**Background**

We sell science kits to schools and to parents. We want a wooden coin-eating robot kit: a desktop money box that a child builds and then feeds. A coin laid on the robot's tray is carried to its mouth and swallowed. The lesson is how a machine passes movement from one piece to the next, so the workings must be in plain sight. The kit is made for us under contract.

**Goals**

- Laying down a coin starts one feeding cycle, which stops by itself.
- It takes coins 17.9 to 24.3 mm across, 1.3 to 2 mm thick and up to 6 g.
- It holds at least 30 of the largest coins, and they come out again without tools.
- It runs on two AA cells (3 V) and still works when they are down to 2.4 V.
- It draws no current while it waits for a coin.
- Children from eight years up can build it with a cross-head screwdriver. An adult may solder the leads.

**Constraints**

- Volume: 30,000 kits a year.
- Price: a cheap product. Cost matters more than finish.
- Size: within 175 mm deep, 120 mm wide and 170 mm high at every point of its movement, loose leads included.
- Mass: at most 220 g with cells.
- With the robot held and its tray at rest, the middle of the tray takes a finger's push of 20 N downward.
- The closed head takes a palm's push of 100 N downward.
- A finger in the closing mouth feels no more than 1 N of steady force.
- If the mechanism is jammed by hand, the current must be cut back before motor or cells overheat.
- Use is indoors, in the dry.

## Design

**What a coin asks for**

The heaviest coin weighs 0.06 N, too little to work a small lever switch reliably. So the coin itself is the switch: it bridges two metal plates 1.5 mm apart. A recess of 14.5 mm radius keeps every size over the gap.

The coin must then slide into the mouth. I aim for a slope near 40 degrees, well above the friction angle of metal on metal. The arms rest 5.5 degrees below level, so they must swing about 46 degrees.

**One motor for arms and head**

A second motor for the head would add 31 g to a 199 g robot and break the 220 g limit. Instead, two links join the arms to the head. As the arms rise 46 degrees, the head tips back about 42, and the lip's edge ends some 37 mm above the body's rim.

At the top, the tray's rear edge stands at a height of 86 mm, 7.7 mm in front of the chest. A 40-degree path from there passes the chest's inner face at about 77 mm. The rim is at 76.5, which is tight, so the chest has a notch 27.8 mm wide that lowers it to 71.6. The face's lip closes the notch.

**A cam, so that the mouth closes softly**

A crank and rod could move the arms both ways. To swing a 17 mm tail through 46 degrees it needs a radius of 17 × sin 23° = 6.6 mm. Stalled on fresh cells, the motor gives 0.029 N m, so it would shut the mouth with 0.029 × 17 / 6.6 / 0.06 = 1.2 N on top of the weight, more than is allowed.

A cam only pushes the arms up, and weight brings them back. Taking the head as 30 g and the arms as 14 g, the steady force at the lip is about 0.016 N m / 0.06 m = 0.3 N.

The cam's rim has a radius of 18.8 mm and, between its rounded corners, spans 27 degrees, which is meant to hold the tray up while the coin slides.

**Torque at the cam**

About the arm shaft, the arms need 0.014 × 9.81 × 0.04 = 0.0055 N m, the coin 0.003 and the head, through the links, 0.007. That makes 0.016 N m. On a tail lever of about 15 mm this is 1.1 N, and at the cam's full radius 0.02 N m. With 3 V at its terminals, a 1:48 TT gear motor stalls at 0.039 N m. It has 2.7 ohm, and cells, fuse and leads add 0.9, so 0.039 × 2.7 / 3.6 = 0.029 N m is left, or 0.023 when the cells are down to 2.4 V. Its plastic output shaft turns a moulded hub, which the left wall steadies in a 13.5 mm hole.

**The motor stands up**

The motor is 70 mm long. Laid down, it would lengthen the body and cover much of the coin floor. Upright against the back, its can hangs through the floor between the legs. At floor level the gap is 0.5 mm at its sides and 0.6 mm in front. It widens only at the motor's round corners, where it is too short for a 17.9 mm coin, so the coins stay in.

Thirty of the largest coins at half packing need about 56 cm³. Over the free floor that is a pile some 21 mm deep, and the hub starts 28 mm up.

**Flat wood, cut by laser**

All 19 wooden shapes are 2.5 mm plywood: basswood for panels, birch for arms and cam. There is about 430 cm² of it, so 4 mm sheet would add some 32 g and exceed the mass limit.

Laser cutting suits 30,000 kits because it needs no dies and cuts the 0.4 mm slits that a router bit cannot. Most panel tabs have two L-shaped slits, leaving fingers about 2 mm wide that give as the tab enters its slot. Screws 2.3 mm thick bite into notches in the panel edges.

Each leg is one piece with its side wall. A palm's 100 N puts 50 N on each 24 × 2.5 mm leg, 9.7 mm in front of its middle: 50 / 60 + 50 × 9.7 / 240 = 2.9 MPa.

**The path of a finger's push**

At rest, 20 N on the tray acts 54 mm from the arm shaft. The links pull 16.3 mm from it, so they carry 66 N, 33 N each, and press the head shut.

- Link pin, 2.5 mm journal: 33 × 1.75 / 1.53 = 38 MPa.
- Head rod, 2.5 mm: 33 × 6.5 / 1.53 = 140 MPa.
- Arm shaft, 2 mm: 29 × 3.5 / 0.785 = 129 MPa.
- Head pivots, 3 × 2.5 mm wooden tabs: 29 × 1.55 / 3.1 = 14 MPa.

The rods are C45 steel, which yields above 300 MPa, and the pins are cold-headed C10C, above 200. The wooden pivots save a metal hinge.

**Metal and plastic only where wood fails**

The contact plates are stamped from 0.4 mm steel and nickel plated. Polypropylene cranks press on to the arm shaft and are screwed to the arms. The cam hub and motor strap are moulded in ABS, because they need a flatted socket and a fitted cradle. Collars, spacers, sleeves, eyes, pads, screws, holder and switch are bought.

**Starting, stopping and jamming**

The plates lie across the break contact of a microswitch under the cam. At rest the cam holds that contact open and no current flows. A coin starts the motor, the cam leaves the lever, and the contact carries the motor through the rest of the turn.

Jammed, the motor draws 3 / (2.7 + 0.9) = 0.83 A, or 0.67 A at 2.4 V. A resettable fuse that holds 0.3 A and trips at 0.6 A sits in the plus lead. The lift also takes about 0.6 A, but only for some 0.2 s.

The leads are 1.2 mm across. Those from the plates leave through notches in the arms and hang in free loops, so the swing does not pull on them.

**Building it**

1. Strap the motor to the back and add the hub. Bolt switch and stop to the left wall.
2. Join back, left wall, chest and head back, then the right wall, which traps the head's pivots.
3. Slide the floor up over the legs, then add foot plate, pads and cam.
4. Build up the head.
5. Pin the links to the arms on the bench, bring on arms and tray, feed the shaft through and press on the cranks.
6. Fit battery board, holder and fuse, and solder the leads.

Cells change from behind, and a knife lever in the holder cuts the power.

**Check against the brief**

- One cycle per coin: to be tested. The rim's full radius passes in 0.05 s at 90 rpm, in which a coin slides about 6 mm from rest, and it needs 14 to 18. It must start sliding during the lift, or the rim must span more. The contact also opens 2 degrees before the cam frees the tail, so the motor must coast that far. Some switch levers may need a slight bend.
- Coin sizes: all fit the recess and the chest's notch. Swallowing each size: to be tested.
- Thirty coins: met by estimate. Emptying: to be tested. The head lifts by hand, but the tray then stands before the mouth. If coins catch on it, the body needs a hatch.
- 2.4 V: 0.023 N m against the 0.02 needed is a thin margin, and friction at cam and pivots isn't in it. To be worked out and tested; if it falls short, the head must be lighter.
- No current at rest: met by the circuit, as long as the cam parks on the lever. To be tested.
- Building by children: to be tested. The press fits are the hardest step.
- Workings in sight: met for cam, switch, arms and links, which are outside the walls. The motor is inside the body; the buyer is still to be asked if that will do.
- Size: met, about 156 deep with the knife lever open, 101 wide over the lead's loop and 153 high with the head tipped back.
- Mass: met, 199 g with cells.
- 20 N on the resting tray: met by calculation for rods, pins and pivots. Each link pin also tilts in 2.5 mm of wood with 33 × 3 = 99 N mm, so its seat in the arm is to be tested. The 2 mm of side wall between the shaft's hole and the slit behind it is still to be worked out.
- 100 N on the head: met by calculation along the face grain only, with 100 × 55.5 / 4 / 71 = 20 MPa in the head top and about 21 MPa in the foot plate, against some 60 for basswood. Ply is far weaker across, so this grain must run side to side in head top and head back, and front to rear in the foot plate. The model doesn't set it yet.
- Mouth force: met, about 0.3 N.
- Jam: 0.83 A trips the fuse, but 0.67 A is barely above its 0.6. The time to trip, and the motor's heat by then, are to be tested.
- 30,000 a year: the processes suit it. Price: not costed; it needs quotes and the laser time per kit.
- Indoors, in the dry: met, as bare plywood and plated steel suffer only from damp.

Four weak spots stay open. Only the left arm meets the cam and the upper stop, and its neck is 5.65 × 2.5 mm. About 10 N on the tray against either gives 10 × 54 / 13.3 = 41 MPa and may break it, so the neck must be deeper or doubled. Unheld, the robot tips forward at roughly 4 N on the tray; moving the front pads forward would raise that force, but not end the tipping. The crank and guide screws bite only 2.5 mm of wood, and their hold is untested. The left lead's loop sets the width on that side.

design.py (build123d, millimetres) builds the pieces and their assembly, and ends with product, the parts list, where each made piece names the folder of its shop programs. Its other words: bodies: what moves as one, the first standing still; joins: how the copies of a body hold; joints: a tree, each at 0 in the pose drawn; holds_by: the pair that keeps a setting, or hand, or load; stops: copies that meet at the end of a range; loops: pins that close a linkage; followers: pushed along until they touch; cables: drawn only; order: each copy with the way it comes from, and how far; show: about six seconds of the product at work; yearly: how many are made in a year; spec: the ratings, loads, sizes and flows of such a product; drives: what moves each axis; tools: tool points with their payload. Part 1 of 2:

FILE: design.py
"""Plywood coin-eating robot. x points to the robot's left (the cam side), y to the rear, z up."""
from math import acos, asin, atan2, cos, degrees, dist, radians, sin, tan

from build123d import *


# Plywood and its joints
PLY = 2.5  # basswood craft plywood; the arms and the cam are birch
SLOT_W = PLY + 0.2
TAB, LEG_TAB, TOP_TAB, BACK_TAB = 8.5, 9, 10, 11.5
SLIT_ROOT, FINGER = 2.3, 2.4  # relief slits leave a springy finger at each side of a tab
SLIT = 0.4  # two passes of the beam wide
SCREW_D, SCREW_PITCH, PILOT, CLEAR = 2.3, 0.9, 1.8, 2.5
SCREW_SLOT = 4  # depth of the notch in a panel's edge that a screw bites into
BOLT_D, BOLT_PITCH, BOLT_CLEAR, NUT_AF, NUT_H, NUT_FLANGE = 2, 0.4, 2.2, 4, 2.4, 5.5  # M2 with its nut on the inside
ROD_D, PRESS, RUN_PLAY, LEAD_IN = 2, 0.1, 0.3, 0.3

# Heights
PAD_D, PAD_H = 10, 3
FOOT_Z = PAD_H + PLY
FLOOR_Z, MOUTH_Z, CROWN_Z = 29.5, 76.5, 116

# Body and head boxes
IN_X, IN_Y = 26.5, 29
OUT_X, OUT_Y = IN_X + PLY, IN_Y + PLY
WALL_X, WALL_Y = IN_X + PLY / 2, IN_Y + PLY / 2
EDGE_Y = OUT_Y + PLY
CHEEK_RISE = 5.5  # slanted corners of the side walls
DECK_W, DECK_R = 64, 1.5  # floor and head top
LIP_W, LIP_H, LIP_R, LIP_GAP = 27, 4.5, 2, 0.4
CHEST_TAB_Z, CHEST_SCREW_Z, CHEST_TAB_X = (39.6, 66.3), 53, 16
BACK_TOP, BACK_TAB_Z, BACK_SCREW_Z, BACK_TAB_X = 74.8, 61.2, 50, -10.75
FACE_TAB_Z, FACE_SCREW_Z = (87, 105.3), 96.2
NAPE_TAB_Z, NAPE_SCREW_Z, NAPE_BOTTOM = (92, 106.7), 99.3, 75.6
TOP_TAB_X, TOP_TAB_Y = 14, 19.2
FLOOR_SCREW_Y = -10.3
WIRE_WINDOW_Y, WIRE_WINDOW_Z, WIRE_WINDOW_SIZE = 21.7, (33, 34.5), (6.5, 3.2)  # the left one lies under the switch
BOARD_TAB_Z, BOARD_SLIT_SPAN, BOARD_SLIT_DEPTH = 39.4, 13, 4.6
BOARD_Z = (33, 62)
EYE_D, EYE_H, EYE_X, EYE_Z, PUPIL_D, PUPIL_LEAN = 18, 5, 13, 100.5, 10, 20
EYE_SKIN = 0.4
NOSE_Z, NOSE_W, NOSE_UP, NOSE_DOWN = 81.6, 8, 6.2, 2.9

# Legs and feet
LEG_Y, LEG_W, LEG_TAB_Y, LEG_SCREW_Y = 9.7, 24, 13.7, 5.5
HEEL, HEEL_R, TOE, TOE_R, INSTEP_R = (19.6, 20), 18.3, (25.7, -27.5), 21.3, 110
HEEL_CLEFT_Y, TOE_CLEFT_Y = 16.7, -30.7
ARCH_Y, ARCH_W = (9, -18.8), (6, 9)
PADS = ((26, -36), (21, 32))  # the rear pair stands at the heels' edge, against the kick of the lift

# Head pivot
NECK = (WALL_Y, 78.5)
EAR_R, EAR_GAP, EAR_HOLE, PIVOT_W = 5, 0.6, 4.4, 3
NAPE_GAP = 0.3  # end play of the head between the ears

# Arms: u runs to the rear from the shaft, v upward
SHOULDER, ARM_DROOP = (-9.4, 58.8), 5.5
ARM_X, ARM_W, ARM_REACH = 31.25, 13.6, 65.5
ARM_OUT = ARM_X + PLY
BOSS, BOSS_R = (-19, 9), 5.3
HUMP_V, HUMP_U = 8.2, (-10.5, -6, 4.4, 7.6)  # its rear slope stays outside the cam's circle
TAIL_U, TAIL_BOTTOM, TAIL_BOTTOM_R, NOTCH_ANGLE = 17.2, -4.8, 4, 50
TAIL_TOP, TAIL_TOP_R = 4.3, 1  # a high, square corner keeps the tail under the cam until the tray is at the mouth
FORK_U, FORK_V, FORK_ROOT = 4.2, 7.6, -5
SHAFT_SLIT_W, SHAFT_SLIT_TOP = 2, 72
SHAFT_BRIDGE = 3.5  # wood over the shaft's hole, behind the arm
SHAFT_L, CRANK_BORE = 75, 1.95
STOP, STOP_D = (-4.6, 41), 9.2
CRANK_HUB_D, CRANK_IN, CRANK_OUT, CRANK_H, CRANK_W, CRANK_HOLES = 5, 4.4, 5.2, 4.5, 4.6, (10, 15)
SLEEVE_D, SLEEVE_L = 6, 2

# Tray
TRAY_U, TRAY_TAB, TRAY_NECK, TRAY_SLIT = -54, 9.2, 13, 5.3
TRAY_GRIP = 0.08  # the split tabs are so much wider than their slots
PLATE, PLATE_T, PLATE_R, PLATE_PITCH, PLATE_HOLE, PLATE_GAP = 20, 0.4, 2, 5, 2.4, 1.5
PLATE_X, PLATE_Y = (PLATE + PLATE_GAP) / 2, 3.5
TRAY_W = 2 * PLATE + PLATE_GAP
TRAY_REAR, TRAY_FRONT, TRAY_BOW = 13.7, -14.5, 2.3
GUIDE_REAR, GUIDE_FRONT, GUIDE_BOW, RECESS_Y, RECESS_R = -0.5, -16, 2, 1.6, 14.5
GUIDE_SCREW = (PLATE_X + 1.5 * PLATE_PITCH, PLATE_Y - 1.5 * PLATE_PITCH)
LEAD_NOTCH_D, LEAD_NOTCH_V = 2.2, 2.2

# Links
LINK_LEG, LINK_BEND, LINK_W, LINK_RISE = 25.4, 33, 11.5, 31.1
LINK_L = 2 * LINK_LEG * cos(radians(LINK_BEND / 2))
LINK_PLAY = 0.5  # on each side
LINK_X = ARM_OUT + LINK_PLAY
PIN_L, PIN_HEAD_D, PIN_HEAD_H = 12, 4.5, 0.8
PIN_SEAT_D, JOURNAL_D = 3, 2.5  # in the arm and in the link; the journal's end is the collar's stop
HEAD_ROD_L = 88
COLLAR_D, COLLAR_L, SPACER_L = 4.8, 2.5, 5
COLLAR_X = LINK_X + PLY + LINK_PLAY

# TT gear motor, 1:48
GEARBOX_W, GEARBOX_T, GEARBOX_TOP, GEARBOX_L, GEARBOX_R = 22.5, 19, 11.2, 36.8, 5
MOTOR_NECK_L, MOTOR_NECK_T, CAN_D, CAN_T, CAN_L, CAP_L = 11.4, 17.4, 20, 15, 10.5, 4
MOTOR_HOLE_DROP, MOTOR_HOLE_SPAN, NUB_DROP, NUB_D = 20.6, 17.5, 11, 4
DRIVE_D, DRIVE_FLATS, DRIVE_L = 5.4, 3.7, 9
MOTOR_X = 2.5
MOTOR_FACE = MOTOR_X + GEARBOX_T / 2
MOTOR_TAG_Y, MOTOR_TAG_L, TAG_T, TAPE_W, TAPE_T = 4, 1.3, 0.3, 6.5, 0.2
GEARBOX_SCREWS, MOTOR_HOOK = (23.2, 10.5), (7, 4, 0.8)
CAN_TOP = GEARBOX_TOP - GEARBOX_L - MOTOR_NECK_L
FLOOR_WINDOW = (MOTOR_NECK_T + 1, GEARBOX_W + 0.7)  # no coin gets past the motor

# Motor bracket
BRACKET_Z, BRACKET_H, BRACKET_WALL, BRACKET_FOOT, BRACKET_PITCH, BRACKET_HOLE = 51.5, 19.5, 1.5, 7.2, 5, 2
BRACKET_BOSS_D, BRACKET_BOSS_H = 4.8, 6.2
BRACKET_IN = GEARBOX_T / 2 + 0.25
BRACKET_SCREW_X = BRACKET_BOSS_D / 2 + 0.7 - (BRACKET_IN + BRACKET_WALL + BRACKET_FOOT)
LUG_W, LUG_L = 2.5, 2
LUG_X, LUG_Y = BRACKET_IN + BRACKET_WALL / 2, (BRACKET_H - LUG_W) / 2
DRAFT, ROOT_R = 0.6, 0.5
SLOPE = tan(radians(DRAFT))
SHUT_OFF = 3  # lean of the strap's open edges and of its slot, where the mould's halves shut on each other
SHUT_SLOPE = tan(radians(SHUT_OFF))

# Cam and its hub
CAM = (IN_Y - GEARBOX_W / 2, 66)
CAM_TURN, CAM_DISC, CAM_SCREW, CAM_STEM = 12, 13.6, 3.2, (-2.6, 2.6)
CAM_R, CAM_NOSE_R, CAM_HOOK_R, CAM_TIP_R, CAM_TIP_ANGLE = 18.8, 4, 13.8, 15, 234
HUB_D, HUB_PLAY = 13, 0.5
HUB_FLANGE_D, HUB_FLANGE_T, HUB_NECK_D, HUB_CORE_D, HUB_BORE, HUB_PILOT_L, HUB_FIT = 16, 2.2, 8.4, 4.2, 3.2, 6.2, 0.1
HUB_X = IN_X - HUB_PLAY  # the flange's outer face
HUB_OUT, HUB_IN, HUB_SOCKET_L = ARM_X - HUB_X, HUB_X - MOTOR_FACE - 1, DRIVE_L - 1

# KW11 lever microswitch
SWITCH, SWITCH_W, SWITCH_T, SWITCH_TOP, SWITCH_BOTTOM, SWITCH_HOLES = (15.5, 38.7), 20, 6.4, 7.3, -2.9, 9.5
SWITCH_HOLE_D = 2.35  # round holes in the wall place it; with its hub at the top of its play, the cam still presses the lever 3 degrees past the click
TERMINAL_PITCH, TERMINAL_L = 8.2, 3.8
LEVER_AT, LEVER_L, LEVER_W, LEVER_T, KNUCKLE_R, LEVER_SWING = (-8.2, 7.2), 18, 4, 0.3, 0.8, 14.5
BUTTON_Y, BUTTON_H = -3, 0.6

# Holder for two IEC LR6 cells
HOLDER_Z, HOLDER_L, HOLDER_W, HOLDER_H, HOLDER_END, HOLDER_BASE, HOLDER_PITCH = 54, 57, 31.5, 14, 1.3, 1.2, 7.5
HOLDER_SCREW_X = 20  # in the outer holes, where the tips are clear of the gearbox and its bracket
CELL_D, CELL_L, CELL_Y, CELL_Z = 14.5, 50.5, 7.9, 7.6  # the cells are sold separately
HOLDER_IN = HOLDER_L / 2 - HOLDER_END
EYELET_D, EYELET_HEAD, EYELET_SEAT, CONTACT_H, KNIFE_T = 2.6, 4.6, 0.5, 0.9, 0.4
COIL_D, COIL_L = 7, 2 * HOLDER_IN - CELL_L - CONTACT_H
KNIFE_L, KNIFE_W, KNIFE_SWING = 30, 5, 60
KNIFE_RIB_L, KNIFE_RIB_W, KNIFE_RIB_H = 21, 2.4, 0.25
COIL_TAIL, COIL_TAIL_ANGLE, CHANNEL = 7.6, 44, (2.4, 2.6)
LEAD_D = 1.2
FUSE_X, FUSE_L, FUSE_W, FUSE_T = 14.5, 13, 6, 3.4  # a PTC in its shrink sleeve, under the holder


def polar(centre, radius, angle):
    return centre[0] + radius * cos(radians(angle)), centre[1] + radius * sin(radians(angle))


def bearing(a, b):
    """Direction from a to b."""
    return degrees(atan2(b[1] - a[1], b[0] - a[0]))


def corner(a, b, opposite):
    """Angle between the sides a and b of a triangle."""
    return degrees(acos((a * a + b * b - opposite * opposite) / (2 * a * b)))


def on_arm(u, v):
    """(y, z) of a point of the arms."""
    return polar(polar(SHOULDER, u, ARM_DROOP), v, ARM_DROOP + 90)


ELBOW = on_arm(*BOSS)
TEMPLE = polar(ELBOW, LINK_L, LINK_RISE)
LEVER_PIVOT = (SWITCH[0] + LEVER_AT[0], SWITCH[1] + LEVER_AT[1])
LEVER_ANGLE = bearing(LEVER_PIVOT, CAM) - degrees(asin((CAM_R + KNUCKLE_R) / dist(LEVER_PIVOT, CAM)))
KNIFE_ANGLE = degrees(asin((COIL_D + KNIFE_W) / 2 / (2 * CELL_Z)))
TAIL_HEEL = (TAIL_U - TAIL_BOTTOM_R, TAIL_BOTTOM + TAIL_BOTTOM_R)
LIFT = (ARM_DROOP + bearing((0, 0), TAIL_HEEL) - bearing(SHOULDER, STOP)
        - corner(dist((0, 0), TAIL_HEEL), dist(SHOULDER, STOP), TAIL_BOTTOM_R + STOP_D / 2))
TAIL_CORNER = (TAIL_U - TAIL_TOP_R, TAIL_TOP - TAIL_TOP_R)
CAM_LIFT = (ARM_DROOP + bearing((0, 0), TAIL_CORNER) - bearing(SHOULDER, CAM)
            + corner(dist((0, 0), TAIL_CORNER), dist(SHOULDER, CAM), CAM_R + TAIL_TOP_R))
ELBOW_UP = polar(SHOULDER, dist(SHOULDER, ELBOW), bearing(SHOULDER, ELBOW) - LIFT)
GAPE = (bearing(NECK, TEMPLE) - bearing(NECK, ELBOW_UP) % 360
        + corner(dist(NECK, ELBOW_UP), dist(NECK, TEMPLE), LINK_L))
MIN, MID, MAX = Align.MIN, Align.CENTER, Align.MAX


# Sketches that several pieces share

def outline(*points):
    """A polygon; a third number rounds that corner."""
    with BuildSketch() as sketch:
        with BuildLine():
            Polyline(*[p[:2] for p in points], close=True)
        make_face()
        for x, y, radius in (p for p in points if len(p) == 3):
            fillet(sketch.vertices().sort_by_distance((x, y, 0))[0], radius)
    return sketch.sketch


def edge(x, y, facing):
    """A place on a panel's edge, with its Y pointing out of the panel."""
    return Location((x, y), {"up": 0, "left": 90, "down": 180, "right": -90}[facing])


def tab(width):
    """A tab with lead-in corners."""
    half = width / 2
    return outline((-half, 0), (half, 0), (half, PLY - LEAD_IN), (half - LEAD_IN, PLY), (LEAD_IN - half, PLY), (-half, PLY - LEAD_IN))


def tab_slits(width):
    """Two L-shaped slits that let a tab's sides give as it enters its slot."""
    with BuildSketch() as sketch:
        with Locations((width / 2 - FINGER, -SLIT_ROOT)):
            Rectangle(SLIT, SLIT_ROOT + PLY, align=(MIN, MIN))
            Rectangle(FINGER + SLIT, SLIT, align=(MIN, MIN))
        mirror(about=Plane.YZ)
    return sketch.sketch


def screw_notch():
    with BuildSketch() as sketch:
        Rectangle(PILOT, SCREW_SLOT, align=(MID, MAX))
    return sketch.sketch


def lip(grow):
    """The tongue under the face; grown, the notch in the chest."""
    half, low = LIP_W / 2 + grow, MOUTH_Z - LIP_H - grow
    return outline((-IN_X, MOUTH_Z + 1), (-IN_X, MOUTH_Z), (-half, MOUTH_Z, LIP_R), (-half, low, LIP_R),
                   (half, low, LIP_R), (half, MOUTH_Z, LIP_R), (IN_X, MOUTH_Z), (IN_X, MOUTH_Z + 1))


def flatted(diameter, across):
    with BuildSketch() as sketch:
        Circle(diameter / 2)
        Rectangle(diameter + 1, across, mode=Mode.INTERSECT)
    return sketch.sketch


def bowed(rear, front, bow):
    """Plan of the tray and of the coin guide."""
    half = TRAY_W / 2
    with BuildSketch() as sketch:
        with BuildLine():
            Polyline((half, front), (half, rear), (-half, rear), (-half, front))
            ThreePointArc((-half, front), (0, front - bow), (half, front))
        make_face()
        fillet(sketch.vertices().group_by(Axis.Y)[0], DECK_R)
    return sketch.sketch


def body_side(window_z):
    """A side wall with its leg and ear, in (y, z)."""
    y, z = SHOULDER
    half = (ROD_D + RUN_PLAY) / 2
    with BuildSketch() as sketch:
        add(outline((-OUT_Y, FLOOR_Z), (EDGE_Y, FLOOR_Z), (EDGE_Y, MOUTH_Z), (-OUT_Y, MOUTH_Z),
                    (-EDGE_Y, MOUTH_Z - CHEEK_RISE, 3), (-EDGE_Y, FLOOR_Z + CHEEK_RISE, 3)))
        with Locations((LEG_Y, FOOT_Z)):
            Rectangle(LEG_W, FLOOR_Z - FOOT_Z, align=(MID, MIN))
        with Locations(edge(LEG_TAB_Y, FOOT_Z, "down")):
            add(tab(LEG_TAB))
            add(tab_slits(LEG_TAB), mode=Mode.SUBTRACT)
        with Locations(edge(LEG_SCREW_Y, FOOT_Z, "down"), edge(FLOOR_SCREW_Y, FLOOR_Z, "down")):
            add(screw_notch(), mode=Mode.SUBTRACT)
        with Locations(NECK):
            Circle(EAR_R)
            Rectangle(EAR_R, EAR_R, align=(MAX, MAX))
            Circle(EAR_HOLE / 2, mode=Mode.SUBTRACT)
        with Locations(*[(-WALL_Y, height) for height in CHEST_TAB_Z]):
            Rectangle(SLOT_W, TAB, mode=Mode.SUBTRACT)
        with Locations((WALL_Y, BACK_TAB_Z)):
            Rectangle(SLOT_W, BACK_TAB, mode=Mode.SUBTRACT)
        with Locations((-WALL_Y, CHEST_SCREW_Z)):
            Circle(CLEAR / 2, mode=Mode.SUBTRACT)
        with Locations((WIRE_WINDOW_Y, window_z)):
            RectangleRounded(*WIRE_WINDOW_SIZE, 1, mode=Mode.SUBTRACT)
        # Sprung notch for the battery board
        with Locations((EDGE_Y, BOARD_TAB_Z)):
            Rectangle(PLY, TAB, align=(MAX, MID), mode=Mode.SUBTRACT)
        for way, align in ((1, MAX), (-1, MIN)):
            with Locations((EDGE_Y - BOARD_SLIT_DEPTH, BOARD_TAB_Z + way * BOARD_SLIT_SPAN / 2)):
                Rectangle(BOARD_SLIT_DEPTH, SLIT, align=(MIN, align), mode=Mode.SUBTRACT)
                Rectangle(SLIT, FINGER + SLIT, align=(MIN, align), mode=Mode.SUBTRACT)
        # The arm shaft is fed endwise through a closed hole, which bears the stop's upward push
        with Locations(SHOULDER):
            Circle(half, mode=Mode.SUBTRACT)
        with Locations((y, z + half + SHAFT_BRIDGE)):
            Rectangle(2 * half, MOUTH_Z - z, align=(MID, MIN), mode=Mode.SUBTRACT)
        with Locations((y + half + SHAFT_SLIT_W, z)):
            Rectangle(SHAFT_SLIT_W, SHAFT_SLIT_TOP - z, align=(MIN, MIN), mode=Mode.SUBTRACT)
    return sketch.sketch


def arm(*rear):
    """An arm in (u, v), closed behind the shaft by the given corners."""
    half = ARM_W / 2
    with BuildSketch() as sketch:
        add(outline((half - ARM_REACH, -half), *rear, (half - ARM_REACH, half)))
        with Locations((half - ARM_REACH, 0)):
            Circle(half)
        with Locations(BOSS):
            Circle(BOSS_R)
            Rectangle(2 * BOSS_R, BOSS[1], align=(MID, MAX))
            Circle((PIN_SEAT_D - PRESS) / 2, mode=Mode.SUBTRACT)
        Circle(CRANK_HUB_D / 2 + 0.05, mode=Mode.SUBTRACT)
        with Locations((-CRANK_HOLES[0], 0)):
            Circle(PILOT / 2, mode=Mode.SUBTRACT)
        with Locations((TRAY_U, 0)):
            Rectangle(TRAY_TAB, SLOT_W, mode=Mode.SUBTRACT)
        with Locations((TRAY_U, LEAD_NOTCH_V)):
            Circle(LEAD_NOTCH_D / 2, mode=Mode.SUBTRACT)
            Rectangle(LEAD_NOTCH_D, LEAD_NOTCH_V, align=(MID, MAX), mode=Mode.SUBTRACT)
    return sketch.sketch


# Laser-cut plywood

def make_foot_plate():
    instep = polar(HEEL, HEEL_R + INSTEP_R, bearing(HEEL, TOE) + corner(HEEL_R + INSTEP_R, dist(HEEL, TOE), TOE_R + INSTEP_R))
    cleft = (0, TOE_CLEFT_Y)
    cleft_r = dist(cleft, TOE) - TOE_R
    heel_in, heel_out = polar(HEEL, HEEL_R, 180), polar(HEEL, HEEL_R, bearing(HEEL, instep))
    toe_in, toe_out = polar(TOE, TOE_R, bearing(TOE, cleft)), polar(TOE, TOE_R, bearing(TOE, instep))
    with BuildPart() as part:
        with BuildSketch():
            with BuildLine():
                Polyline((0, cleft[1] + cleft_r), (0, HEEL_CLEFT_Y), (heel_in[0], HEEL_CLEFT_Y), heel_in)
                ThreePointArc(heel_in, polar(HEEL, HEEL_R, 90), heel_out)
                RadiusArc(heel_out, toe_out, -INSTEP_R)
                ThreePointArc(toe_out, polar(TOE, TOE_R, -90), toe_in)
                RadiusArc(toe_in, (0, cleft[1] + cleft_r), -cleft_r)
            make_face()
            with Locations((WALL_X, LEG_TAB_Y)):
                Rectangle(SLOT_W, LEG_TAB, mode=Mode.SUBTRACT)
            with Locations((WALL_X, LEG_SCREW_Y)):
                Circle(CLEAR / 2, mode=Mode.SUBTRACT)
        extrude(amount=PLY)
        mirror(about=Plane.YZ)
        extrude(outline((ARCH_W[0] / 2, ARCH_Y[0], 2.8), (-ARCH_W[0] / 2, ARCH_Y[0], 2.8), (-ARCH_W[1] / 2, ARCH_Y[1], 2.8),
                        (ARCH_W[1] / 2, ARCH_Y[1], 2.8)), PLY, dir=(0, 0, 1), mode=Mode.SUBTRACT)
    return part.part


def make_floor():
    with BuildPart() as part:
        with BuildSketch():
            RectangleRounded(DECK_W, 2 * EDGE_Y, DECK_R)
            with Locations((WALL_X, LEG_Y), (-WALL_X, LEG_Y)):
                Rectangle(SLOT_W, LEG_W + 0.2, mode=Mode.SUBTRACT)
            with Locations((WALL_X, FLOOR_SCREW_Y), (-WALL_X, FLOOR_SCREW_Y)):
                Circle(CLEAR / 2, mode=Mode.SUBTRACT)
            with Locations((CHEST_TAB_X, -WALL_Y), (-CHEST_TAB_X, -WALL_Y)):
                Rectangle(TAB, SLOT_W, mode=Mode.SUBTRACT)
            with Locations((BACK_TAB_X, WALL_Y)):
                Rectangle(BACK_TAB, SLOT_W, mode=Mode.SUBTRACT)
            with Locations((MOTOR_X, IN_Y + 0.2)):  # the motor's can hangs through this window
                Rectangle(*FLOOR_WINDOW, align=(MID, MAX), mode=Mode.SUBTRACT)
        extrude(amount=PLY)
    return part.part


def make_left_side():
    with BuildPart() as part:
        with BuildSketch():
            add(body_side(WIRE_WINDOW_Z[0]))
            with Locations(CAM):  # steadies the cam hub
                Circle((HUB_D + HUB_PLAY) / 2, mode=Mode.SUBTRACT)
            with Locations(STOP):
                Circle(BOLT_CLEAR / 2, mode=Mode.SUBTRACT)
            with Locations(SWITCH), GridLocations(SWITCH_HOLES, 0, 2, 1):
                Circle(BOLT_CLEAR / 2, mode=Mode.SUBTRACT)
        extrude(amount=PLY)
    return part.part


def make_right_side():
    with BuildPart() as part:
        with BuildSketch():
            add(body_side(WIRE_WINDOW_Z[1]))
            with Locations((WALL_Y, BACK_SCREW_Z)):
                Circle(CLEAR / 2, mode=Mode.SUBTRACT)
        extrude(amount=PLY)
    return part.part


def both_sides(*heights):
    return [edge(x, z, facing) for z in heights for x, facing in ((IN_X, "right"), (-IN_X, "left"))]


def make_chest():
    with BuildPart() as part:
        with BuildSketch():
            with Locations((0, FLOOR_Z)):
                Rectangle(2 * IN_X, MOUTH_Z - FLOOR_Z, align=(MID, MIN))
            add(lip(LIP_GAP), mode=Mode.SUBTRACT)
            with Locations(*both_sides(*CHEST_TAB_Z), edge(CHEST_TAB_X, FLOOR_Z, "down"), edge(-CHEST_TAB_X, FLOOR_Z, "down")):
                add(tab(TAB))
                add(tab_slits(TAB), mode=Mode.SUBTRACT)
            with Locations(*both_sides(CHEST_SCREW_Z)):
                add(screw_notch(), mode=Mode.SUBTRACT)
        extrude(amount=PLY)
    return part.part


def make_back():
    with BuildPart() as part:
        with BuildSketch():
            with Locations((0, FLOOR_Z)):
                Rectangle(2 * IN_X, BACK_TOP - FLOOR_Z, align=(MID, MIN))
            with Locations(*both_sides(BACK_TAB_Z), edge(BACK_TAB_X, FLOOR_Z, "down")):
                add(tab(BACK_TAB))
                add(tab_slits(BACK_TAB), mode=Mode.SUBTRACT)
            with Locations(edge(-IN_X, BACK_SCREW_Z, "left")):
                add(screw_notch(), mode=Mode.SUBTRACT)
            # Pilots for the holder, and screw holes and lug slots for the motor bracket
            with Locations((0, HOLDER_Z)), GridLocations(2 * HOLDER_SCREW_X, 0, 2, 1):
                Circle(PILOT / 2, mode=Mode.SUBTRACT)
            with Locations((MOTOR_X + BRACKET_SCREW_X, BRACKET_Z)), GridLocations(0, BRACKET_PITCH, 1, 2):
                Circle(CLEAR / 2, mode=Mode.SUBTRACT)
            with Locations((MOTOR_X + LUG_X, BRACKET_Z)), GridLocations(0, 2 * LUG_Y, 1, 2):
                Rectangle(BRACKET_WALL + 0.3, LUG_W + 0.2, mode=Mode.SUBTRACT)
        extrude(amount=PLY)
    return part.part


def make_battery_board():
    """Packs the holder out to the rear edges of the side walls."""
    with BuildPart() as part:
        with BuildSketch():
            with Locations((0, BOARD_Z[0])):
                RectangleRounded(2 * IN_X - 0.2, BOARD_Z[1] - BOARD_Z[0], 1, align=(MID, MIN))
            with Locations((0, BOARD_TAB_Z)):
                Rectangle(2 * OUT_X, TAB)
            with Locations((0, HOLDER_Z)), GridLocations(2 * HOLDER_SCREW_X, 0, 2, 1):
                Circle(PILOT / 2, mode=Mode.SUBTRACT)
            # Room for the heads of the bracket's screws
            with Locations((MOTOR_X + BRACKET_SCREW_X, BRACKET_Z)):
                SlotCenterToCenter(BRACKET_PITCH, 4.5, rotation=90, mode=Mode.SUBTRACT)
        extrude(amount=PLY)
    return part.part


def make_face_panel():
    with BuildPart() as part:
        with BuildSketch():
            with Locations((0, MOUTH_Z)):
                Rectangle(2 * IN_X, CROWN_Z - MOUTH_Z, align=(MID, MIN))
            add(lip(0))
            with Locations(*both_sides(*FACE_TAB_Z), edge(TOP_TAB_X, CROWN_Z, "up"), edge(-TOP_TAB_X, CROWN_Z, "up")):
                add(tab(TAB))
                add(tab_slits(TAB), mode=Mode.SUBTRACT)
            with Locations(*both_sides(FACE_SCREW_Z)):
                add(screw_notch(), mode=Mode.SUBTRACT)
            with Locations((0, NOSE_Z)):
                Circle(BOLT_CLEAR / 2, mode=Mode.SUBTRACT)
        extrude(amount=PLY)
    return part.part


def make_head_back():
    shoulder_z = NECK[1] + EAR_R + EAR_GAP
    with BuildPart() as part:
        with BuildSketch():
            with Locations((0, shoulder_z)):
                Rectangle(2 * IN_X, CROWN_Z - shoulder_z, align=(MID, MIN))
                Rectangle(2 * (IN_X - NAPE_GAP), shoulder_z - NAPE_BOTTOM, align=(MID, MAX))
            with Locations((0, NECK[1])):  # the two ends are the head's pivots
                Rectangle(2 * OUT_X, PIVOT_W)
            with Locations(*both_sides(*NAPE_TAB_Z), edge(TOP_TAB_X, CROWN_Z, "up"), edge(-TOP_TAB_X, CROWN_Z, "up")):
                add(tab(TAB))
                add(tab_slits(TAB), mode=Mode.SUBTRACT)
            with Locations(*both_sides(NAPE_SCREW_Z)):
                add(screw_notch(), mode=Mode.SUBTRACT)
        extrude(amount=PLY)
    return part.part


def make_head_side():
    room = EAR_R + EAR_GAP
    with BuildPart() as part:
        with BuildSketch():
            add(outline((-OUT_Y, MOUTH_Z), (NECK[0] - room, MOUTH_Z, 1), (NECK[0] - room, NECK[1] + room, room), (EDGE_Y, NECK[1] + room, 1),
                        (EDGE_Y, CROWN_Z), (-OUT_Y, CROWN_Z), (-EDGE_Y, CROWN_Z - CHEEK_RISE, 3), (-EDGE_Y, MOUTH_Z + CHEEK_RISE, 3)))
            with Locations(edge(TOP_TAB_Y, CROWN_Z, "up"), edge(-TOP_TAB_Y, CROWN_Z, "up")):
                add(tab(TOP_TAB))
                add(tab_slits(TOP_TAB), mode=Mode.SUBTRACT)
            with Locations(edge(0, CROWN_Z, "up")):
                add(screw_notch(), mode=Mode.SUBTRACT)
            with Locations(*[(-WALL_Y, z) for z in FACE_TAB_Z], *[(WALL_Y, z) for z in NAPE_TAB_Z]):
                Rectangle(SLOT_W, TAB, mode=Mode.SUBTRACT)
            with Locations((-WALL_Y, FACE_SCREW_Z), (WALL_Y, NAPE_SCREW_Z)):
                Circle(CLEAR / 2, mode=Mode.SUBTRACT)
            with Locations(TEMPLE):
                Circle((JOURNAL_D + RUN_PLAY) / 2, mode=Mode.SUBTRACT)
        extrude(amount=PLY)
    return part.part


def make_head_top():
    with BuildPart() as part:
        with BuildSketch():
            RectangleRounded(DECK_W, 2 * EDGE_Y, DECK_R)
            with GridLocations(2 * TOP_TAB_X, 2 * WALL_Y, 2, 2):
                Rectangle(TAB, SLOT_W, mode=Mode.SUBTRACT)
            with GridLocations(2 * WALL_X, 2 * TOP_TAB_Y, 2, 2):
                Rectangle(SLOT_W, TOP_TAB, mode=Mode.SUBTRACT)
            with GridLocations(2 * WALL_X, 0, 2, 1):
                Circle(CLEAR / 2, mode=Mode.SUBTRACT)
        extrude(amount=PLY)
    return part.part


def make_nose():
    left, right, top = (-NOSE_W / 2, -NOSE_DOWN), (NOSE_W / 2, -NOSE_DOWN), (0, NOSE_UP)
    with BuildPart() as part:
        with BuildSketch() as sketch:
            with BuildLine():
                RadiusArc(left, right, -20)
                RadiusArc(right, top, -12)
                RadiusArc(top, left, -12)
            make_face()
            fillet(sketch.vertices(), 1)
            Circle(BOLT_CLEAR / 2, mode=Mode.SUBTRACT)
        extrude(amount=PLY)
    return part.part


def make_left_arm():
    """The cam pushes its tail down."""
    near, far = (polar((0, 0), CRANK_HUB_D / 2 + 0.05, way * 90 - NOTCH_ANGLE) for way in (-1, 1))
    run = 1 / tan(radians(NOTCH_ANGLE))
    with BuildPart() as part:
        extrude(arm((near[0] + (near[1] + ARM_W / 2) * run, -ARM_W / 2, 1), near, far, (far[0] + (far[1] - TAIL_BOTTOM) * run, TAIL_BOTTOM, 1),
                    (TAIL_U, TAIL_BOTTOM, TAIL_BOTTOM_R), (TAIL_U, TAIL_TOP, TAIL_TOP_R), (HUMP_U[3], TAIL_TOP, 1), (HUMP_U[2], HUMP_V, 4),
                    (HUMP_U[1], HUMP_V, 5), (HUMP_U[0], ARM_W / 2, 5)), PLY, dir=(0, 0, 1))
    return part.part


def make_right_arm():
    """It ends in a fork round the crank's hub."""
    half, gap = ARM_W / 2, CRANK_HUB_D / 2 + 0.05
    with BuildPart() as part:
        extrude(arm((FORK_ROOT, -half, 2), (FORK_ROOT + 2, -FORK_V, 2), (FORK_U, -FORK_V, 3), (FORK_U, -gap, 1), (0, -gap), (0, gap),
                    (FORK_U, gap, 1), (FORK_U, FORK_V, 3), (FORK_ROOT + 2, FORK_V, 2), (FORK_ROOT, half, 2)), PLY, dir=(0, 0, 1))
    return part.part


def make_tray():
    with BuildPart() as part:
        with BuildSketch() as sketch:
            add(bowed(TRAY_REAR, TRAY_FRONT, TRAY_BOW))
            fillet(sketch.vertices().group_by(Axis.Y)[-1], DECK_R)
            Rectangle(2 * ARM_X, TRAY_NECK)
            with Locations(edge(ARM_X, 0, "right"), edge(-ARM_X, 0, "left")):
                add(tab(TRAY_TAB + TRAY_GRIP))
            with GridLocations(2 * ARM_OUT - TRAY_SLIT, TRAY_TAB - 2 * FINGER, 2, 2):
                Rectangle(TRAY_SLIT, SLIT, mode=Mode.SUBTRACT)
            with Locations((0, PLATE_Y)), GridLocations(2 * GUIDE_SCREW[0], 3 * PLATE_PITCH, 2, 2):
                Circle(PILOT / 2, mode=Mode.SUBTRACT)
        extrude(amount=PLY)
    return part.part


def make_coin_guide():
    """Its recess centres coins of 17.9 to 24.3 mm over both plates."""
    with BuildPart() as part:
        with BuildSketch():
            add(bowed(GUIDE_REAR, GUIDE_FRONT, GUIDE_BOW))
            with Locations((0, RECESS_Y)):
                Circle(RECESS_R, mode=Mode.SUBTRACT)
            with Locations((0, GUIDE_SCREW[1])), GridLocations(2 * GUIDE_SCREW[0], 0, 2, 1):
                Circle(CLEAR / 2, mode=Mode.SUBTRACT)
        extrude(amount=PLY)
    return part.part


def make_link():
    knee = polar((0, 0), LINK_LEG, LINK_BEND / 2)
    half, mitre = LINK_W / 2, LINK_W / 2 / cos(radians(LINK_BEND / 2))
    ends = (0, 0), (LINK_L, 0)
    with BuildPart() as part:
        with BuildSketch():
            add(outline(polar(ends[0], half, LINK_BEND / 2 - 90), (knee[0], knee[1] - mitre), polar(ends[1], half, -LINK_BEND / 2 - 90),
                        polar(ends[1], half, 90 - LINK_BEND / 2), (knee[0], knee[1] + mitre, 5), polar(ends[0], half, 90 + LINK_BEND / 2)))
            with Locations(*ends):
                Circle(half)
                Circle((JOURNAL_D + RUN_PLAY) / 2, mode=Mode.SUBTRACT)
        extrude(amount=PLY)
    return part.part


def make_cam():
    """The round nose lifts the arms; the hook's rim keeps them up while the coin slides off, and then holds the switch down at rest."""
    behind, ahead = CAM_STEM
    centre = (0, 0)
    nose_angle, crook_angle = 270 + degrees(asin(ahead / CAM_R)), 270 + degrees(asin(behind / CAM_HOOK_R))
    nose, crook = polar(centre, CAM_R, nose_angle), polar(centre, CAM_HOOK_R, crook_angle)
    tip_out, tip_in = polar(centre, CAM_R, CAM_TIP_ANGLE), polar(centre, CAM_TIP_R, CAM_TIP_ANGLE)
    with BuildPart() as part:
        with BuildSketch() as sketch:
            with BuildLine():
                Polyline(nose, (ahead, 0), (behind, 0), crook)
                RadiusArc(crook, tip_in, CAM_TIP_R)
                Line(tip_in, tip_out)
                RadiusArc(tip_out, nose, -CAM_R)
            make_face()
            for point, radius in ((nose, CAM_NOSE_R), (tip_out, 1)):
                fillet(sketch.vertices().sort_by_distance((*point, 0))[0], radius)
            Circle(CAM_DISC / 2)
            with GridLocations(2 * CAM_SCREW, 0, 2, 1):
                Circle(CLEAR / 2, mode=Mode.SUBTRACT)
        extrude(amount=PLY)
    return part.part


def make_stop_disc():
    with BuildPart() as part:
        with BuildSketch():
            Circle(STOP_D / 2)
            Circle(BOLT_CLEAR / 2, mode=Mode.SUBTRACT)
        extrude(amount=PLY)
    return part.part


# Steel

def make_contact_plate():
    with BuildPart() as part:
        with BuildSketch():
            RectangleRounded(PLATE, PLATE, PLATE_R)
            with GridLocations(PLATE_PITCH, PLATE_PITCH, 4, 4):
                Circle(PLATE_HOLE / 2, mode=Mode.SUBTRACT)
        extrude(amount=PLATE_T)
    return part.part


def make_arm_shaft():
    """Knurled in the cranks."""
    with BuildPart() as part:
        Cylinder(ROD_D / 2, SHAFT_L)
        chamfer(part.edges().filter_by(GeomType.CIRCLE), LEAD_IN)
    return part.part


def make_head_rod():
    """The links turn on its thick middle; the collars are pushed over its knurled ends, home to the shoulders."""
    with BuildPart() as part:
        Cylinder(ROD_D / 2, HEAD_ROD_L)
        chamfer(part.edges().filter_by(GeomType.CIRCLE), LEAD_IN)
        Cylinder(JOURNAL_D / 2, 2 * COLLAR_X)
    return part.part


def make_link_pin():
    """Three steps: a knurled seat in the arm, the link's journal, and a knurled tip for the collar. Only the seat touches the arm's hole."""
    with BuildPart() as part:
        Cylinder(ROD_D / 2, PIN_L, align=(MID, MID, MIN))
        chamfer(part.edges().sort_by(Axis.Z)[-1], LEAD_IN)
        Cylinder(JOURNAL_D / 2, COLLAR_X - ARM_X, align=(MID, MID, MIN))
        Cylinder(PIN_SEAT_D / 2, PLY, align=(MID, MID, MIN))
        with Locations((0, 0, PLY)):
            Cone(PIN_SEAT_D / 2, JOURNAL_D / 2, LEAD_IN, align=(MID, MID, MIN))
        Cylinder(PIN_HEAD_D / 2, PIN_HEAD_H, align=(MID, MID, MAX))
        chamfer(part.edges().sort_by(Axis.Z)[0], LEAD_IN)
    return part.part


# Mouldings

def crank_cores():
    """The hollows that open on the crank's inner side."""
    with BuildPart() as part:
        with Locations((0, 0, -CRANK_IN)):
            Cylinder(CRANK_BORE / 2, SHAFT_L / 2 - ARM_OUT + CRANK_IN, align=(MID, MID, MIN))
            Cone(CRANK_BORE / 2 + LEAD_IN, CRANK_BORE / 2, LEAD_IN, align=(MID, MID, MIN))
        with BuildSketch():
            with Locations((-CRANK_HOLES[0] / 2, 0)):
                SlotOverall(CRANK_HOLES[0] / 2, CRANK_W - 2.8)
        extrude(amount=CRANK_H - 1.5, taper=2 * DRAFT)
    return part.part


def make_crank():
    """Keys an arm to the shaft: its hub lies in the arm's notch and a screw holds its lever."""
    with BuildPart() as part:
        with BuildSketch():
            SlotCenterPoint((-CRANK_HOLES[1] / 2, 0), (0, 0), CRANK_W)
        extrude(amount=CRANK_H, taper=2 * DRAFT)
        r = CRANK_HUB_D / 2
        revolve(Plane.XZ * outline((0, -CRANK_IN), (r - CRANK_IN * SLOPE, -CRANK_IN, LEAD_IN), (r, 0), (r - CRANK_OUT * SLOPE, CRANK_OUT, LEAD_IN), (0, CRANK_OUT)), Axis.Z)
        with Locations((-CRANK_HOLES[0], 0)):
            Hole(CLEAR / 2)
        with Locations((-CRANK_HOLES[1], 0)):
            Hole(PILOT / 2)
        with Locations((0, 0, CRANK_OUT)):
            Hole(ROD_D / 2, 0.2)
        add(crank_cores(), mode=Mode.SUBTRACT)
    return part.part


def hub_cores():
    """Two pilots and two coring holes under the cam."""
    with BuildPart() as part:
        with Locations((0, 0, -HUB_OUT)), PolarLocations(CAM_SCREW, 2):
            Cone(PILOT / 2, PILOT / 2 - HUB_PILOT_L * SLOPE, HUB_PILOT_L, align=(MID, MID, MIN))
        with BuildSketch(Plane.XY.offset(-HUB_OUT)):
            with PolarLocations(CAM_SCREW, 2, 90):
                Circle(HUB_CORE_D / 2)
        extrude(amount=HUB_PILOT_L - 0.5, taper=2 * DRAFT)
        fillet(part.edges().group_by(Axis.Z)[-2], ROOT_R)
    return part.part


def make_cam_hub():
    """Carries the cam through the left wall. Its socket takes the flats of the TT motor's shaft, and its flange behind the wall keeps it on."""
    journal, flange, neck, seat = HUB_D / 2, HUB_FLANGE_D / 2, HUB_NECK_D / 2, HUB_IN - HUB_SOCKET_L
    with BuildPart() as part:
        revolve(Plane.XZ * outline((0, -HUB_OUT), (journal - HUB_OUT * SLOPE, -HUB_OUT, 0.4), (journal, 0, 0.4), (flange, 0),
                                   (flange - HUB_FLANGE_T * SLOPE, HUB_FLANGE_T, 0.4), (neck, HUB_FLANGE_T, ROOT_R),
                                   (neck - (HUB_IN - HUB_FLANGE_T) * SLOPE, HUB_IN, 0.4), (0, HUB_IN)), Axis.Z)
        for height, over in ((seat, HUB_FIT), (HUB_IN, HUB_FIT + 2 * HUB_SOCKET_L * SLOPE)):
            with BuildSketch(Plane.XY.offset(height)):
                add(flatted(DRIVE_D + over, DRIVE_FLATS + over))
        loft(ruled=True, mode=Mode.SUBTRACT)
        chamfer(part.faces().sort_by(Axis.Z)[-1].inner_wires()[0].edges(), LEAD_IN)
        with BuildSketch(Plane.XY.offset(seat)):
            Circle(HUB_BORE / 2)
        extrude(amount=HUB_FLANGE_T - seat, taper=DRAFT, mode=Mode.SUBTRACT)
        add(hub_cores(), mode=Mode.SUBTRACT)
    return part.part


def bracket_room():
    """The room for the gearbox, and the slot for its nub, which sets the motor's height."""
    nub_y, nub_z = CAM[1] - NUB_DROP - BRACKET_Z, GEARBOX_W / 2
    lean = GEARBOX_W * SLOPE
    with BuildPart() as part:
        with BuildSketch(Plane.XZ):
            add(outline((-BRACKET_IN, 0), (BRACKET_IN, 0), (BRACKET_IN - lean, GEARBOX_W, ROOT_R), (lean - BRACKET_IN, GEARBOX_W, ROOT_R)))
        extrude(amount=BRACKET_H, both=True)
        half = NUB_D / 2 + 0.05
        with BuildSketch(Plane.YZ):
            with Locations((nub_y, 0)):
                Trapezoid(2 * (half + nub_z * SHUT_SLOPE), nub_z + half, 90 - SHUT_OFF, align=(MID, MIN))
        extrude(amount=BRACKET_IN + 2 * BRACKET_WALL)
    return part.part


def make_motor_bracket():
    """A perforated strap over the gearbox, with a foot on one side that is screwed from behind, and two lugs on the other."""
    half, top = BRACKET_IN + BRACKET_WALL, GEARBOX_W + BRACKET_WALL
    with BuildPart() as part:
        with BuildSketch():
            Rectangle(2 * half, BRACKET_H)
        extrude(amount=top, taper=DRAFT)
        with BuildSketch(Plane.YZ):
            Trapezoid(BRACKET_H, top, 90 - SHUT_OFF, align=(MID, MIN))
        extrude(amount=half, both=True, mode=Mode.INTERSECT)
        fillet(part.edges().group_by(Axis.Z)[-1].filter_by(Axis.Y), 1)
        with BuildSketch():
            with Locations((-BRACKET_IN, 0)):
                Rectangle(BRACKET_WALL + BRACKET_FOOT, BRACKET_H, align=(MAX, MID))
        extrude(amount=BRACKET_WALL, taper=SHUT_OFF)
        with BuildSketch():
            with Locations((BRACKET_SCREW_X, 0)):
                SlotCenterToCenter(BRACKET_PITCH, BRACKET_BOSS_D, rotation=90)
        extrude(amount=BRACKET_BOSS_H, taper=DRAFT)
        foot = part.faces().filter_by(Plane.XY).group_by(Axis.Z)[1][0]
        fillet([*foot.inner_wires()[0].edges(), foot.edges().sort_by(Axis.X)[-1]], ROOT_R)
        add(bracket_room(), mode=Mode.SUBTRACT)
        with Locations((LUG_X, 0)), GridLocations(0, 2 * LUG_Y, 1, 2):
            Box(BRACKET_WALL, LUG_W, LUG_L, align=(MID, MID, MAX))
        with Locations((BRACKET_SCREW_X, 0)), GridLocations(0, BRACKET_PITCH, 1, 2):
            Hole(PILOT / 2)
        for columns, rows in ((4, 2), (3, 3)):
            with Locations((0, 0, top)), GridLocations(BRACKET_PITCH, BRACKET_PITCH, columns, rows):
                Hole(BRACKET_HOLE / 2, BRACKET_WALL)
    return part.part


# Bought: TT gear motor, about its output shaft on the gearbox's face

def motor_section(drop):
    return Plane(origin=(0, drop, -GEARBOX_T / 2), x_dir=(1, 0, 0), z_dir=(0, -1, 0))


def make_gear_motor():
    half, low = GEARBOX_W / 2, GEARBOX_TOP - GEARBOX_L
    plan = outline((-half, low), (half, low), (half, GEARBOX_TOP, GEARBOX_R), (-half, GEARBOX_TOP, GEARBOX_R))
    with BuildPart() as part:
        extrude(plan, GEARBOX_T, dir=(0, 0, -1))
        fillet([e for end in (0, -1) for e in part.faces().sort_by(Axis.Z)[end].edges()], ROOT_R)
        with BuildSketch(motor_section(low)):
            add(flatted(GEARBOX_W - 0.2, MOTOR_NECK_T))
        extrude(amount=MOTOR_NECK_L)
        # The seam between the two shells, their two sunk screws, and the hooks for the can's strap
        with BuildSketch(Plane.XY.offset(-GEARBOX_T / 2)):
            add(plan)
            offset(amount=-0.2, mode=Mode.SUBTRACT)
            with Locations((0, low + 1)):
                Rectangle(GEARBOX_W, 2, align=(MID, MAX), mode=Mode.SUBTRACT)
        extrude(amount=0.15, both=True, mode=Mode.SUBTRACT)
        with Locations((0, -GEARBOX_SCREWS[0])), GridLocations(GEARBOX_SCREWS[1], 0, 2, 1):
            Hole(1.8, 1.2)
            Cylinder(1.6, 1.2, align=(MID, MID, MAX))
            for turn in (0, 90):
                Box(2, 0.5, 0.8, rotation=(0, 0, turn), align=(MID, MID, MAX), mode=Mode.SUBTRACT)
        with Locations((0, low - MOTOR_NECK_L / 2, -GEARBOX_T / 2)):
            Box(*MOTOR_HOOK[:2], MOTOR_NECK_T + 2 * MOTOR_HOOK[2])
        with Locations((0, GEARBOX_TOP + 2.5, -GEARBOX_T / 2)):
            Box(5, 5, 2.6)
            Hole(1.4)
        with Locations((0, -NUB_DROP)):
            Cylinder(NUB_D / 2, 2, align=(MID, MID, MIN))
        with Locations((0, -MOTOR_HOLE_DROP)), GridLocations(MOTOR_HOLE_SPAN, 0, 2, 1):
            Hole(1.5)
        Hole(DRIVE_D / 2 + 0.05, GEARBOX_T - 2)
    return part.part


def make_motor_can():
    with BuildPart() as part:
        with BuildSketch(motor_section(CAN_TOP)):
            add(flatted(CAN_D, CAN_T))
        extrude(amount=CAN_L)
    return part.part


def make_motor_cap():
    with BuildPart() as part:
        with BuildSketch(motor_section(CAN_TOP - CAN_L)):
            add(flatted(CAN_D, CAN_T))
        extrude(amount=CAP_L)
        fillet(part.faces().sort_by(Axis.Y)[0].edges(), 1)
        with BuildSketch(motor_section(CAN_TOP - CAN_L - CAP_L)):
            Circle(4.5)
        extrude(amount=2)
    return part.part


def make_motor_tape():
    """Wound over the cap: it covers the solder tags and binds both leads to the can."""
    with BuildPart() as part:
        with BuildSketch(motor_section(CAN_TOP - CAN_L - CAP_L + TAPE_W)):
            for grow, mode in ((TAPE_T, Mode.ADD), (0, Mode.SUBTRACT)):
                add(flatted(CAN_D + 2 * grow, CAN_T + 2 * grow), mode=mode)
            for grow, mode in ((TAPE_T, Mode.ADD), (0, Mode.SUBTRACT)):
                with Locations((0, -CAN_T / 2)):
                    Trapezoid(2 * (MOTOR_TAG_Y + MOTOR_TAG_L + 1 + grow), MOTOR_TAG_L + grow, 45, rotation=180, align=(MID, MIN), mode=mode)
        extrude(amount=TAPE_W)
    return part.part


def make_motor_tag():
    with BuildPart() as part:
        Box(2, TAG_T, MOTOR_TAG_L, align=(MID, MID, MIN))
    return part.part


def make_motor_shaft():
    with BuildPart() as part:
        extrude(flatted(DRIVE_D, DRIVE_FLATS), DRIVE_L)
        chamfer(part.faces().sort_by(Axis.Z)[-1].edges(), LEAD_IN)
        Cylinder(DRIVE_D / 2, GEARBOX_T - 2.1, align=(MID, MID, MAX))
        with Locations((0, 0, DRIVE_L)):
            Hole(0.9, 6)
    return part.part


def make_fuse():
    """The disc and both its solder joints lie in one sleeve."""
    with BuildPart() as part:
        with BuildSketch():
            SlotOverall(FUSE_L, FUSE_W)
        extrude(amount=FUSE_T)
        fillet(part.faces().sort_by(Axis.Z)[-1].edges(), 1.2)
    return part.part


# Bought: KW11 microswitch, about the middle of its mounting holes

def make_microswitch():
    with BuildPart() as part:
        with BuildSketch():
            with Locations((0, SWITCH_BOTTOM)):
                RectangleRounded(SWITCH_W, SWITCH_TOP - SWITCH_BOTTOM, 0.4, align=(MID, MIN))
            with GridLocations(SWITCH_HOLES, 0, 2, 1):
                Circle(SWITCH_HOLE_D / 2, mode=Mode.SUBTRACT)
            with Locations((0, 1.5)), GridLocations(SWITCH_W, 0, 2, 1):
                Rectangle(1, 1.6, mode=Mode.SUBTRACT)
        extrude(amount=SWITCH_T)
        with Locations((*LEVER_AT, SWITCH_T / 2)):
            Cylinder(KNUCKLE_R + 0.05, LEVER_W + 0.1, mode=Mode.SUBTRACT)
            Cylinder(0.35, LEVER_W + 0.1)
    return part.part

def make_switch_lever():
    with BuildPart() as part:
        with BuildSketch():
            Circle(KNUCKLE_R)
            with Locations((0, KNUCKLE_R)):
                Rectangle(LEVER_L, LEVER_T, align=(MIN, MAX))
            Circle(0.4, mode=Mode.SUBTRACT)
        extrude(amount=LEVER_W / 2, both=True)
    return part.part


def make_switch_button():
    with BuildPart() as part:
        Box(2, BUTTON_H, 3, align=(MID, MIN, MID))
    return part.part


def make_switch_terminal():
    with BuildPart() as part:
        with BuildSketch(Plane.YZ):
            add(outline((0, -1.6), (0, 1.6), (-TERMINAL_L, 1.6, 1), (-TERMINAL_L, -1.6, 1)))
            with Locations((1.6 - TERMINAL_L, 0)):
                Circle(0.8, mode=Mode.SUBTRACT)
        extrude(amount=0.25, both=True)
    return part.part


# Bought: battery holder with knife switch, about the middle of its base

def make_battery_holder():
    wall_h, lip_l = 9, 18
    with BuildPart() as part:
        extrude(Plane.YZ * outline((0, -HOLDER_W / 2, 1), (HOLDER_H, -HOLDER_W / 2, 3), (HOLDER_H, HOLDER_W / 2, 3), (0, HOLDER_W / 2, 1)), HOLDER_L / 2, both=True)
        with BuildSketch(Plane.YZ):
            with Locations((CELL_Y, 0)), GridLocations(0, 2 * CELL_Z, 1, 2):
                Circle(CELL_D / 2 + 0.05)
            with Locations((HOLDER_BASE, 0)):
                Rectangle(HOLDER_H, 2 * CELL_Z, align=(MIN, MID))
            with Locations((CELL_Y, 0)):  # the lips reach 0.5 over the cells
                Rectangle(HOLDER_H, 2 * CELL_Z + CELL_D - 1, align=(MIN, MID))
        extrude(amount=HOLDER_IN, both=True, mode=Mode.SUBTRACT)
        with Locations((0, wall_h, 0)), Locations((HOLDER_IN / 2 + lip_l / 4, 0), (-HOLDER_IN / 2 - lip_l / 4, 0)):
            Box(HOLDER_IN - lip_l / 2, HOLDER_H, HOLDER_W, align=(MID, MIN, MID), mode=Mode.SUBTRACT)
        with BuildSketch(Plane.XZ):
            with Locations((HOLDER_SCREW_X, 0), (-HOLDER_SCREW_X, 0), *GridLocations(HOLDER_PITCH, 0, 3, 1).local_locations):
                Circle(CLEAR / 2)
        extrude(amount=-HOLDER_BASE, mode=Mode.SUBTRACT)
        for way in (1, -1):
            for diameter, depth in ((EYELET_D, HOLDER_END), (7.6, EYELET_SEAT)):
                with BuildSketch(Plane.YZ.offset(way * HOLDER_L / 2)):
                    with Locations((CELL_Y, 0)), GridLocations(0, 2 * CELL_Z, 1, 2):
                        Circle(diameter / 2)
                extrude(amount=-way * depth, mode=Mode.SUBTRACT)
        # The black lead leaves through the end wall, the red one down a channel
        with BuildSketch(Plane.YZ.offset(HOLDER_IN)):
            with Locations(polar((CELL_Y, -CELL_Z), COIL_TAIL, 180 - COIL_TAIL_ANGLE)):
                Circle(LEAD_D)
        extrude(amount=HOLDER_END, mode=Mode.SUBTRACT)
        with Locations((HOLDER_IN, HOLDER_BASE, 0)):
            Box(*CHANNEL, HOLDER_W, align=(MAX, MIN, MAX), mode=Mode.SUBTRACT)
        with Locations((-HOLDER_L / 2, CELL_Y, 0)):
            Box(2 * EYELET_SEAT, 8, 0.8, mode=Mode.SUBTRACT)
    return part.part


def make_holder_eyelet():
    """Contact head inside the holder, star crimp outside."""
    grip = HOLDER_END - EYELET_SEAT
    with BuildPart() as part:
        with BuildSketch(Plane.XY.offset(grip)):
            Circle(1.8)
            with PolarLocations(2.3, 6):
                SlotOverall(2.2, 1.4)
        extrude(amount=0.3)
        with Locations((0, 0, -KNIFE_T)):
            Cylinder(EYELET_D / 2, grip + KNIFE_T, align=(MID, MID, MIN))
            Cylinder(EYELET_HEAD / 2, CONTACT_H - KNIFE_T, align=(MID, MID, MAX))
        Hole(0.9)
    return part.part


def make_holder_coil():
    with BuildPart() as part:
        with BuildSketch(Plane.XZ):
            Polygon((EYELET_D / 2, 0), (COIL_D / 2, 0), (COIL_D / 2, COIL_L), (COIL_D / 2 - 0.6, COIL_L), (COIL_D / 2 - 0.6, KNIFE_T), (EYELET_D / 2, KNIFE_T), align=None)
        revolve(axis=Axis.Z)
        with Locations((EYELET_HEAD / 2, 0)):
            Box(COIL_TAIL - EYELET_HEAD / 2, LEAD_D, KNIFE_T, align=(MIN, MID, MIN))
    return part.part


def make_power_lever():
    """A pressed rib stiffens it."""
    with BuildPart() as part:
        with BuildSketch():
            SlotCenterPoint((0, KNIFE_L / 2), (0, 0), KNIFE_W)
            Circle(EYELET_D / 2 + 0.03, mode=Mode.SUBTRACT)
        extrude(amount=KNIFE_T)
        for height, width, mode in ((KNIFE_T, KNIFE_RIB_W + KNIFE_T, Mode.ADD), (0, KNIFE_RIB_W, Mode.SUBTRACT)):
            with BuildSketch(Plane.XY.offset(height)):
                with Locations((0, KNIFE_L / 2 + 1)):
                    SlotOverall(KNIFE_RIB_L, width, rotation=90)
            extrude(amount=KNIFE_RIB_H, taper=45, mode=mode)
    return part.part


def make_cell():
    with BuildPart() as part:
        Cylinder(CELL_D / 2, CELL_L - 1, align=(MID, MID, MIN))
        fillet(part.edges().filter_by(GeomType.CIRCLE), 0.5)
        Cylinder(2.5, CELL_L, align=(MID, MID, MIN))
    return part.part


# Bought: rings, eyes, pads and screws

def bush(outer, bore, length):
    r, hole = outer / 2, bore / 2
    with BuildPart() as part:
        revolve(Plane.XZ * outline((hole + LEAD_IN, 0), (r, 0), (r, length, 0.4), (hole + LEAD_IN, length), (hole, length - LEAD_IN), (hole, LEAD_IN)), Axis.Z)
    return part.part


def make_collar():
    return bush(COLLAR_D, ROD_D - PRESS, COLLAR_L)


def make_spacer():
    return bush(COLLAR_D, JOURNAL_D + 0.2, SPACER_L)


def make_sleeve():
    return bush(SLEEVE_D, CLEAR, SLEEVE_L)


def make_eye_back():
    with BuildPart() as part:
        Cylinder(EYE_D / 2, EYE_SKIN, align=(MID, MID, MIN))
    return part.part


def make_eye_dome():
    radius, rise = EYE_D / 2 - 0.6, EYE_H - EYE_SKIN
    with BuildPart() as part:
        with BuildSketch(Plane.XZ):
            Ellipse(radius, rise)
            Rectangle(EYE_D, 2 * EYE_SKIN)
            Ellipse(radius - EYE_SKIN / 2, rise - EYE_SKIN / 2, mode=Mode.SUBTRACT)
            Rectangle(EYE_D, EYE_D, align=(MIN, MIN), mode=Mode.INTERSECT)
        revolve(axis=Axis.Z)
    return part.part


def make_eye_pupil():
    with BuildPart() as part:
        with Locations((0, PUPIL_D / 2)):
            Cylinder(PUPIL_D / 2, EYE_SKIN, align=(MID, MID, MIN))
    return part.part


def make_pad():
    with BuildPart() as part:
        Cylinder(PAD_D / 2, PAD_H, align=(MID, MID, MAX))
    return part.part


# diameter, pitch, length, and the diameter of the washer flange; a negative pitch cuts its own thread
SCREWS = {
    "Panel screw": (SCREW_D, -SCREW_PITCH, 6, 5),
    "Cam screw": (SCREW_D, -SCREW_PITCH, 8, 5),
    "Bracket screw": (SCREW_D, -SCREW_PITCH, 8, 0),
    "Long screw": (SCREW_D, -SCREW_PITCH, 10, 0),
    "Nose screw": (BOLT_D, BOLT_PITCH, 8, 5),
    "Stop screw": (BOLT_D, BOLT_PITCH, 10, 0),
    "Switch screw": (BOLT_D, BOLT_PITCH, 12, 0),
}


def screw(diameter, pitch, length, washer):
    """Cross-recessed pan head."""
    head_r, head_h = (1.85 if pitch < 0 else 1.75), 1.3
    with BuildPart() as part:
        Cylinder(head_r, head_h, align=(MID, MID, MIN))
        fillet(part.edges().sort_by(Axis.Z)[-1], 0.8)
        if washer:
            Cylinder(washer / 2, 0.4, align=(MID, MID, MIN))
        Cylinder(diameter / 2, length, align=(MID, MID, MAX))
        chamfer(part.edges().sort_by(Axis.Z)[0], 0.7 if pitch < 0 else LEAD_IN)
        for plane in (Plane.XZ, Plane.YZ):
            with BuildSketch(plane):
                Polygon((-0.4, 0.3), (0.4, 0.3), (1.25, head_h), (-1.25, head_h), align=None)
            extrude(amount=0.27, both=True, mode=Mode.SUBTRACT)
    return part.part


def make_panel_screw():
    return screw(*SCREWS["Panel screw"])


def make_cam_screw():
    return screw(*SCREWS["Cam screw"])


def make_bracket_screw():
    return screw(*SCREWS["Bracket screw"])


def make_long_screw():
    return screw(*SCREWS["Long screw"])


def make_nose_screw():
    return screw(*SCREWS["Nose screw"])


def make_stop_screw():
    return screw(*SCREWS["Stop screw"])


def make_switch_screw():
    return screw(*SCREWS["Switch screw"])


def make_nut():
    with BuildPart() as part:
        Cylinder(NUT_FLANGE / 2, 0.6, align=(MID, MID, MIN))
        with BuildSketch():
            RegularPolygon(NUT_AF / 2, 6, major_radius=False)
        extrude(amount=NUT_H)
        Hole(BOLT_D / 2)
    return part.part


# Places

def beside(x, at=(0, 0), turn=0, way=1):
    """Sketch plane (y, z) at x, turned about x; way = -1 points the piece's Z to the robot's right."""
    return Pos(x, *at) * Rot(turn, 0, 0) * Location(Plane.YZ) * Rot(0 if way > 0 else 180, 0, 0)


def across(y, x=0, z=0, way=1):
    """Sketch plane (x, z) at y, with the piece's Z to the front; way = -1 points it to the rear."""
    return Pos(x, y, z) * Rot(way * 90, 0, 0)


def below(x, y, z):
    return Pos(x, y, z) * Rot(180, 0, 0)


SIDES = (1, -1)
ON_TRAY = Pos(0, *on_arm(TRAY_U, PLY / 2)) * Rot(ARM_DROOP, 0, 0)
ON_MOTOR = beside(MOTOR_FACE, CAM)
ON_SWITCH = beside(OUT_X, SWITCH)
ON_HOLDER = Pos(0, EDGE_Y, HOLDER_Z)
CRANK_SCREW = on_arm(-CRANK_HOLES[0], 0)
TAG_X, TAG_Z = MOTOR_X - CAN_T / 2, CAM[1] + CAN_TOP - CAN_L - CAP_L / 3
FUSE_Z = HOLDER_Z - (HOLDER_W + FUSE_W) / 2 - 0.5
CONTACTS = [(EDGE_Y + CELL_Y, HOLDER_Z + way * CELL_Z) for way in SIDES]  # upper, lower

if __name__ == "__main__":
    panel_screw, cam_screw, bracket_screw = make_panel_screw(), make_cam_screw(), make_bracket_screw()
    long_screw, switch_screw, nut = make_long_screw(), make_switch_screw(), make_nut()
    head_side, link, stop_disc, plate, pin = make_head_side(), make_link(), make_stop_disc(), make_contact_plate(), make_link_pin()
    collar, spacer, sleeve, crank, pad, cell = make_collar(), make_spacer(), make_sleeve(), make_crank(), make_pad(), make_cell()
    eye_back, eye_dome, eye_pupil = make_eye_back(), make_eye_dome(), make_eye_pupil()
    terminal, tag, eyelet, coil = make_switch_terminal(), make_motor_tag(), make_holder_eyelet(), make_holder_coil()
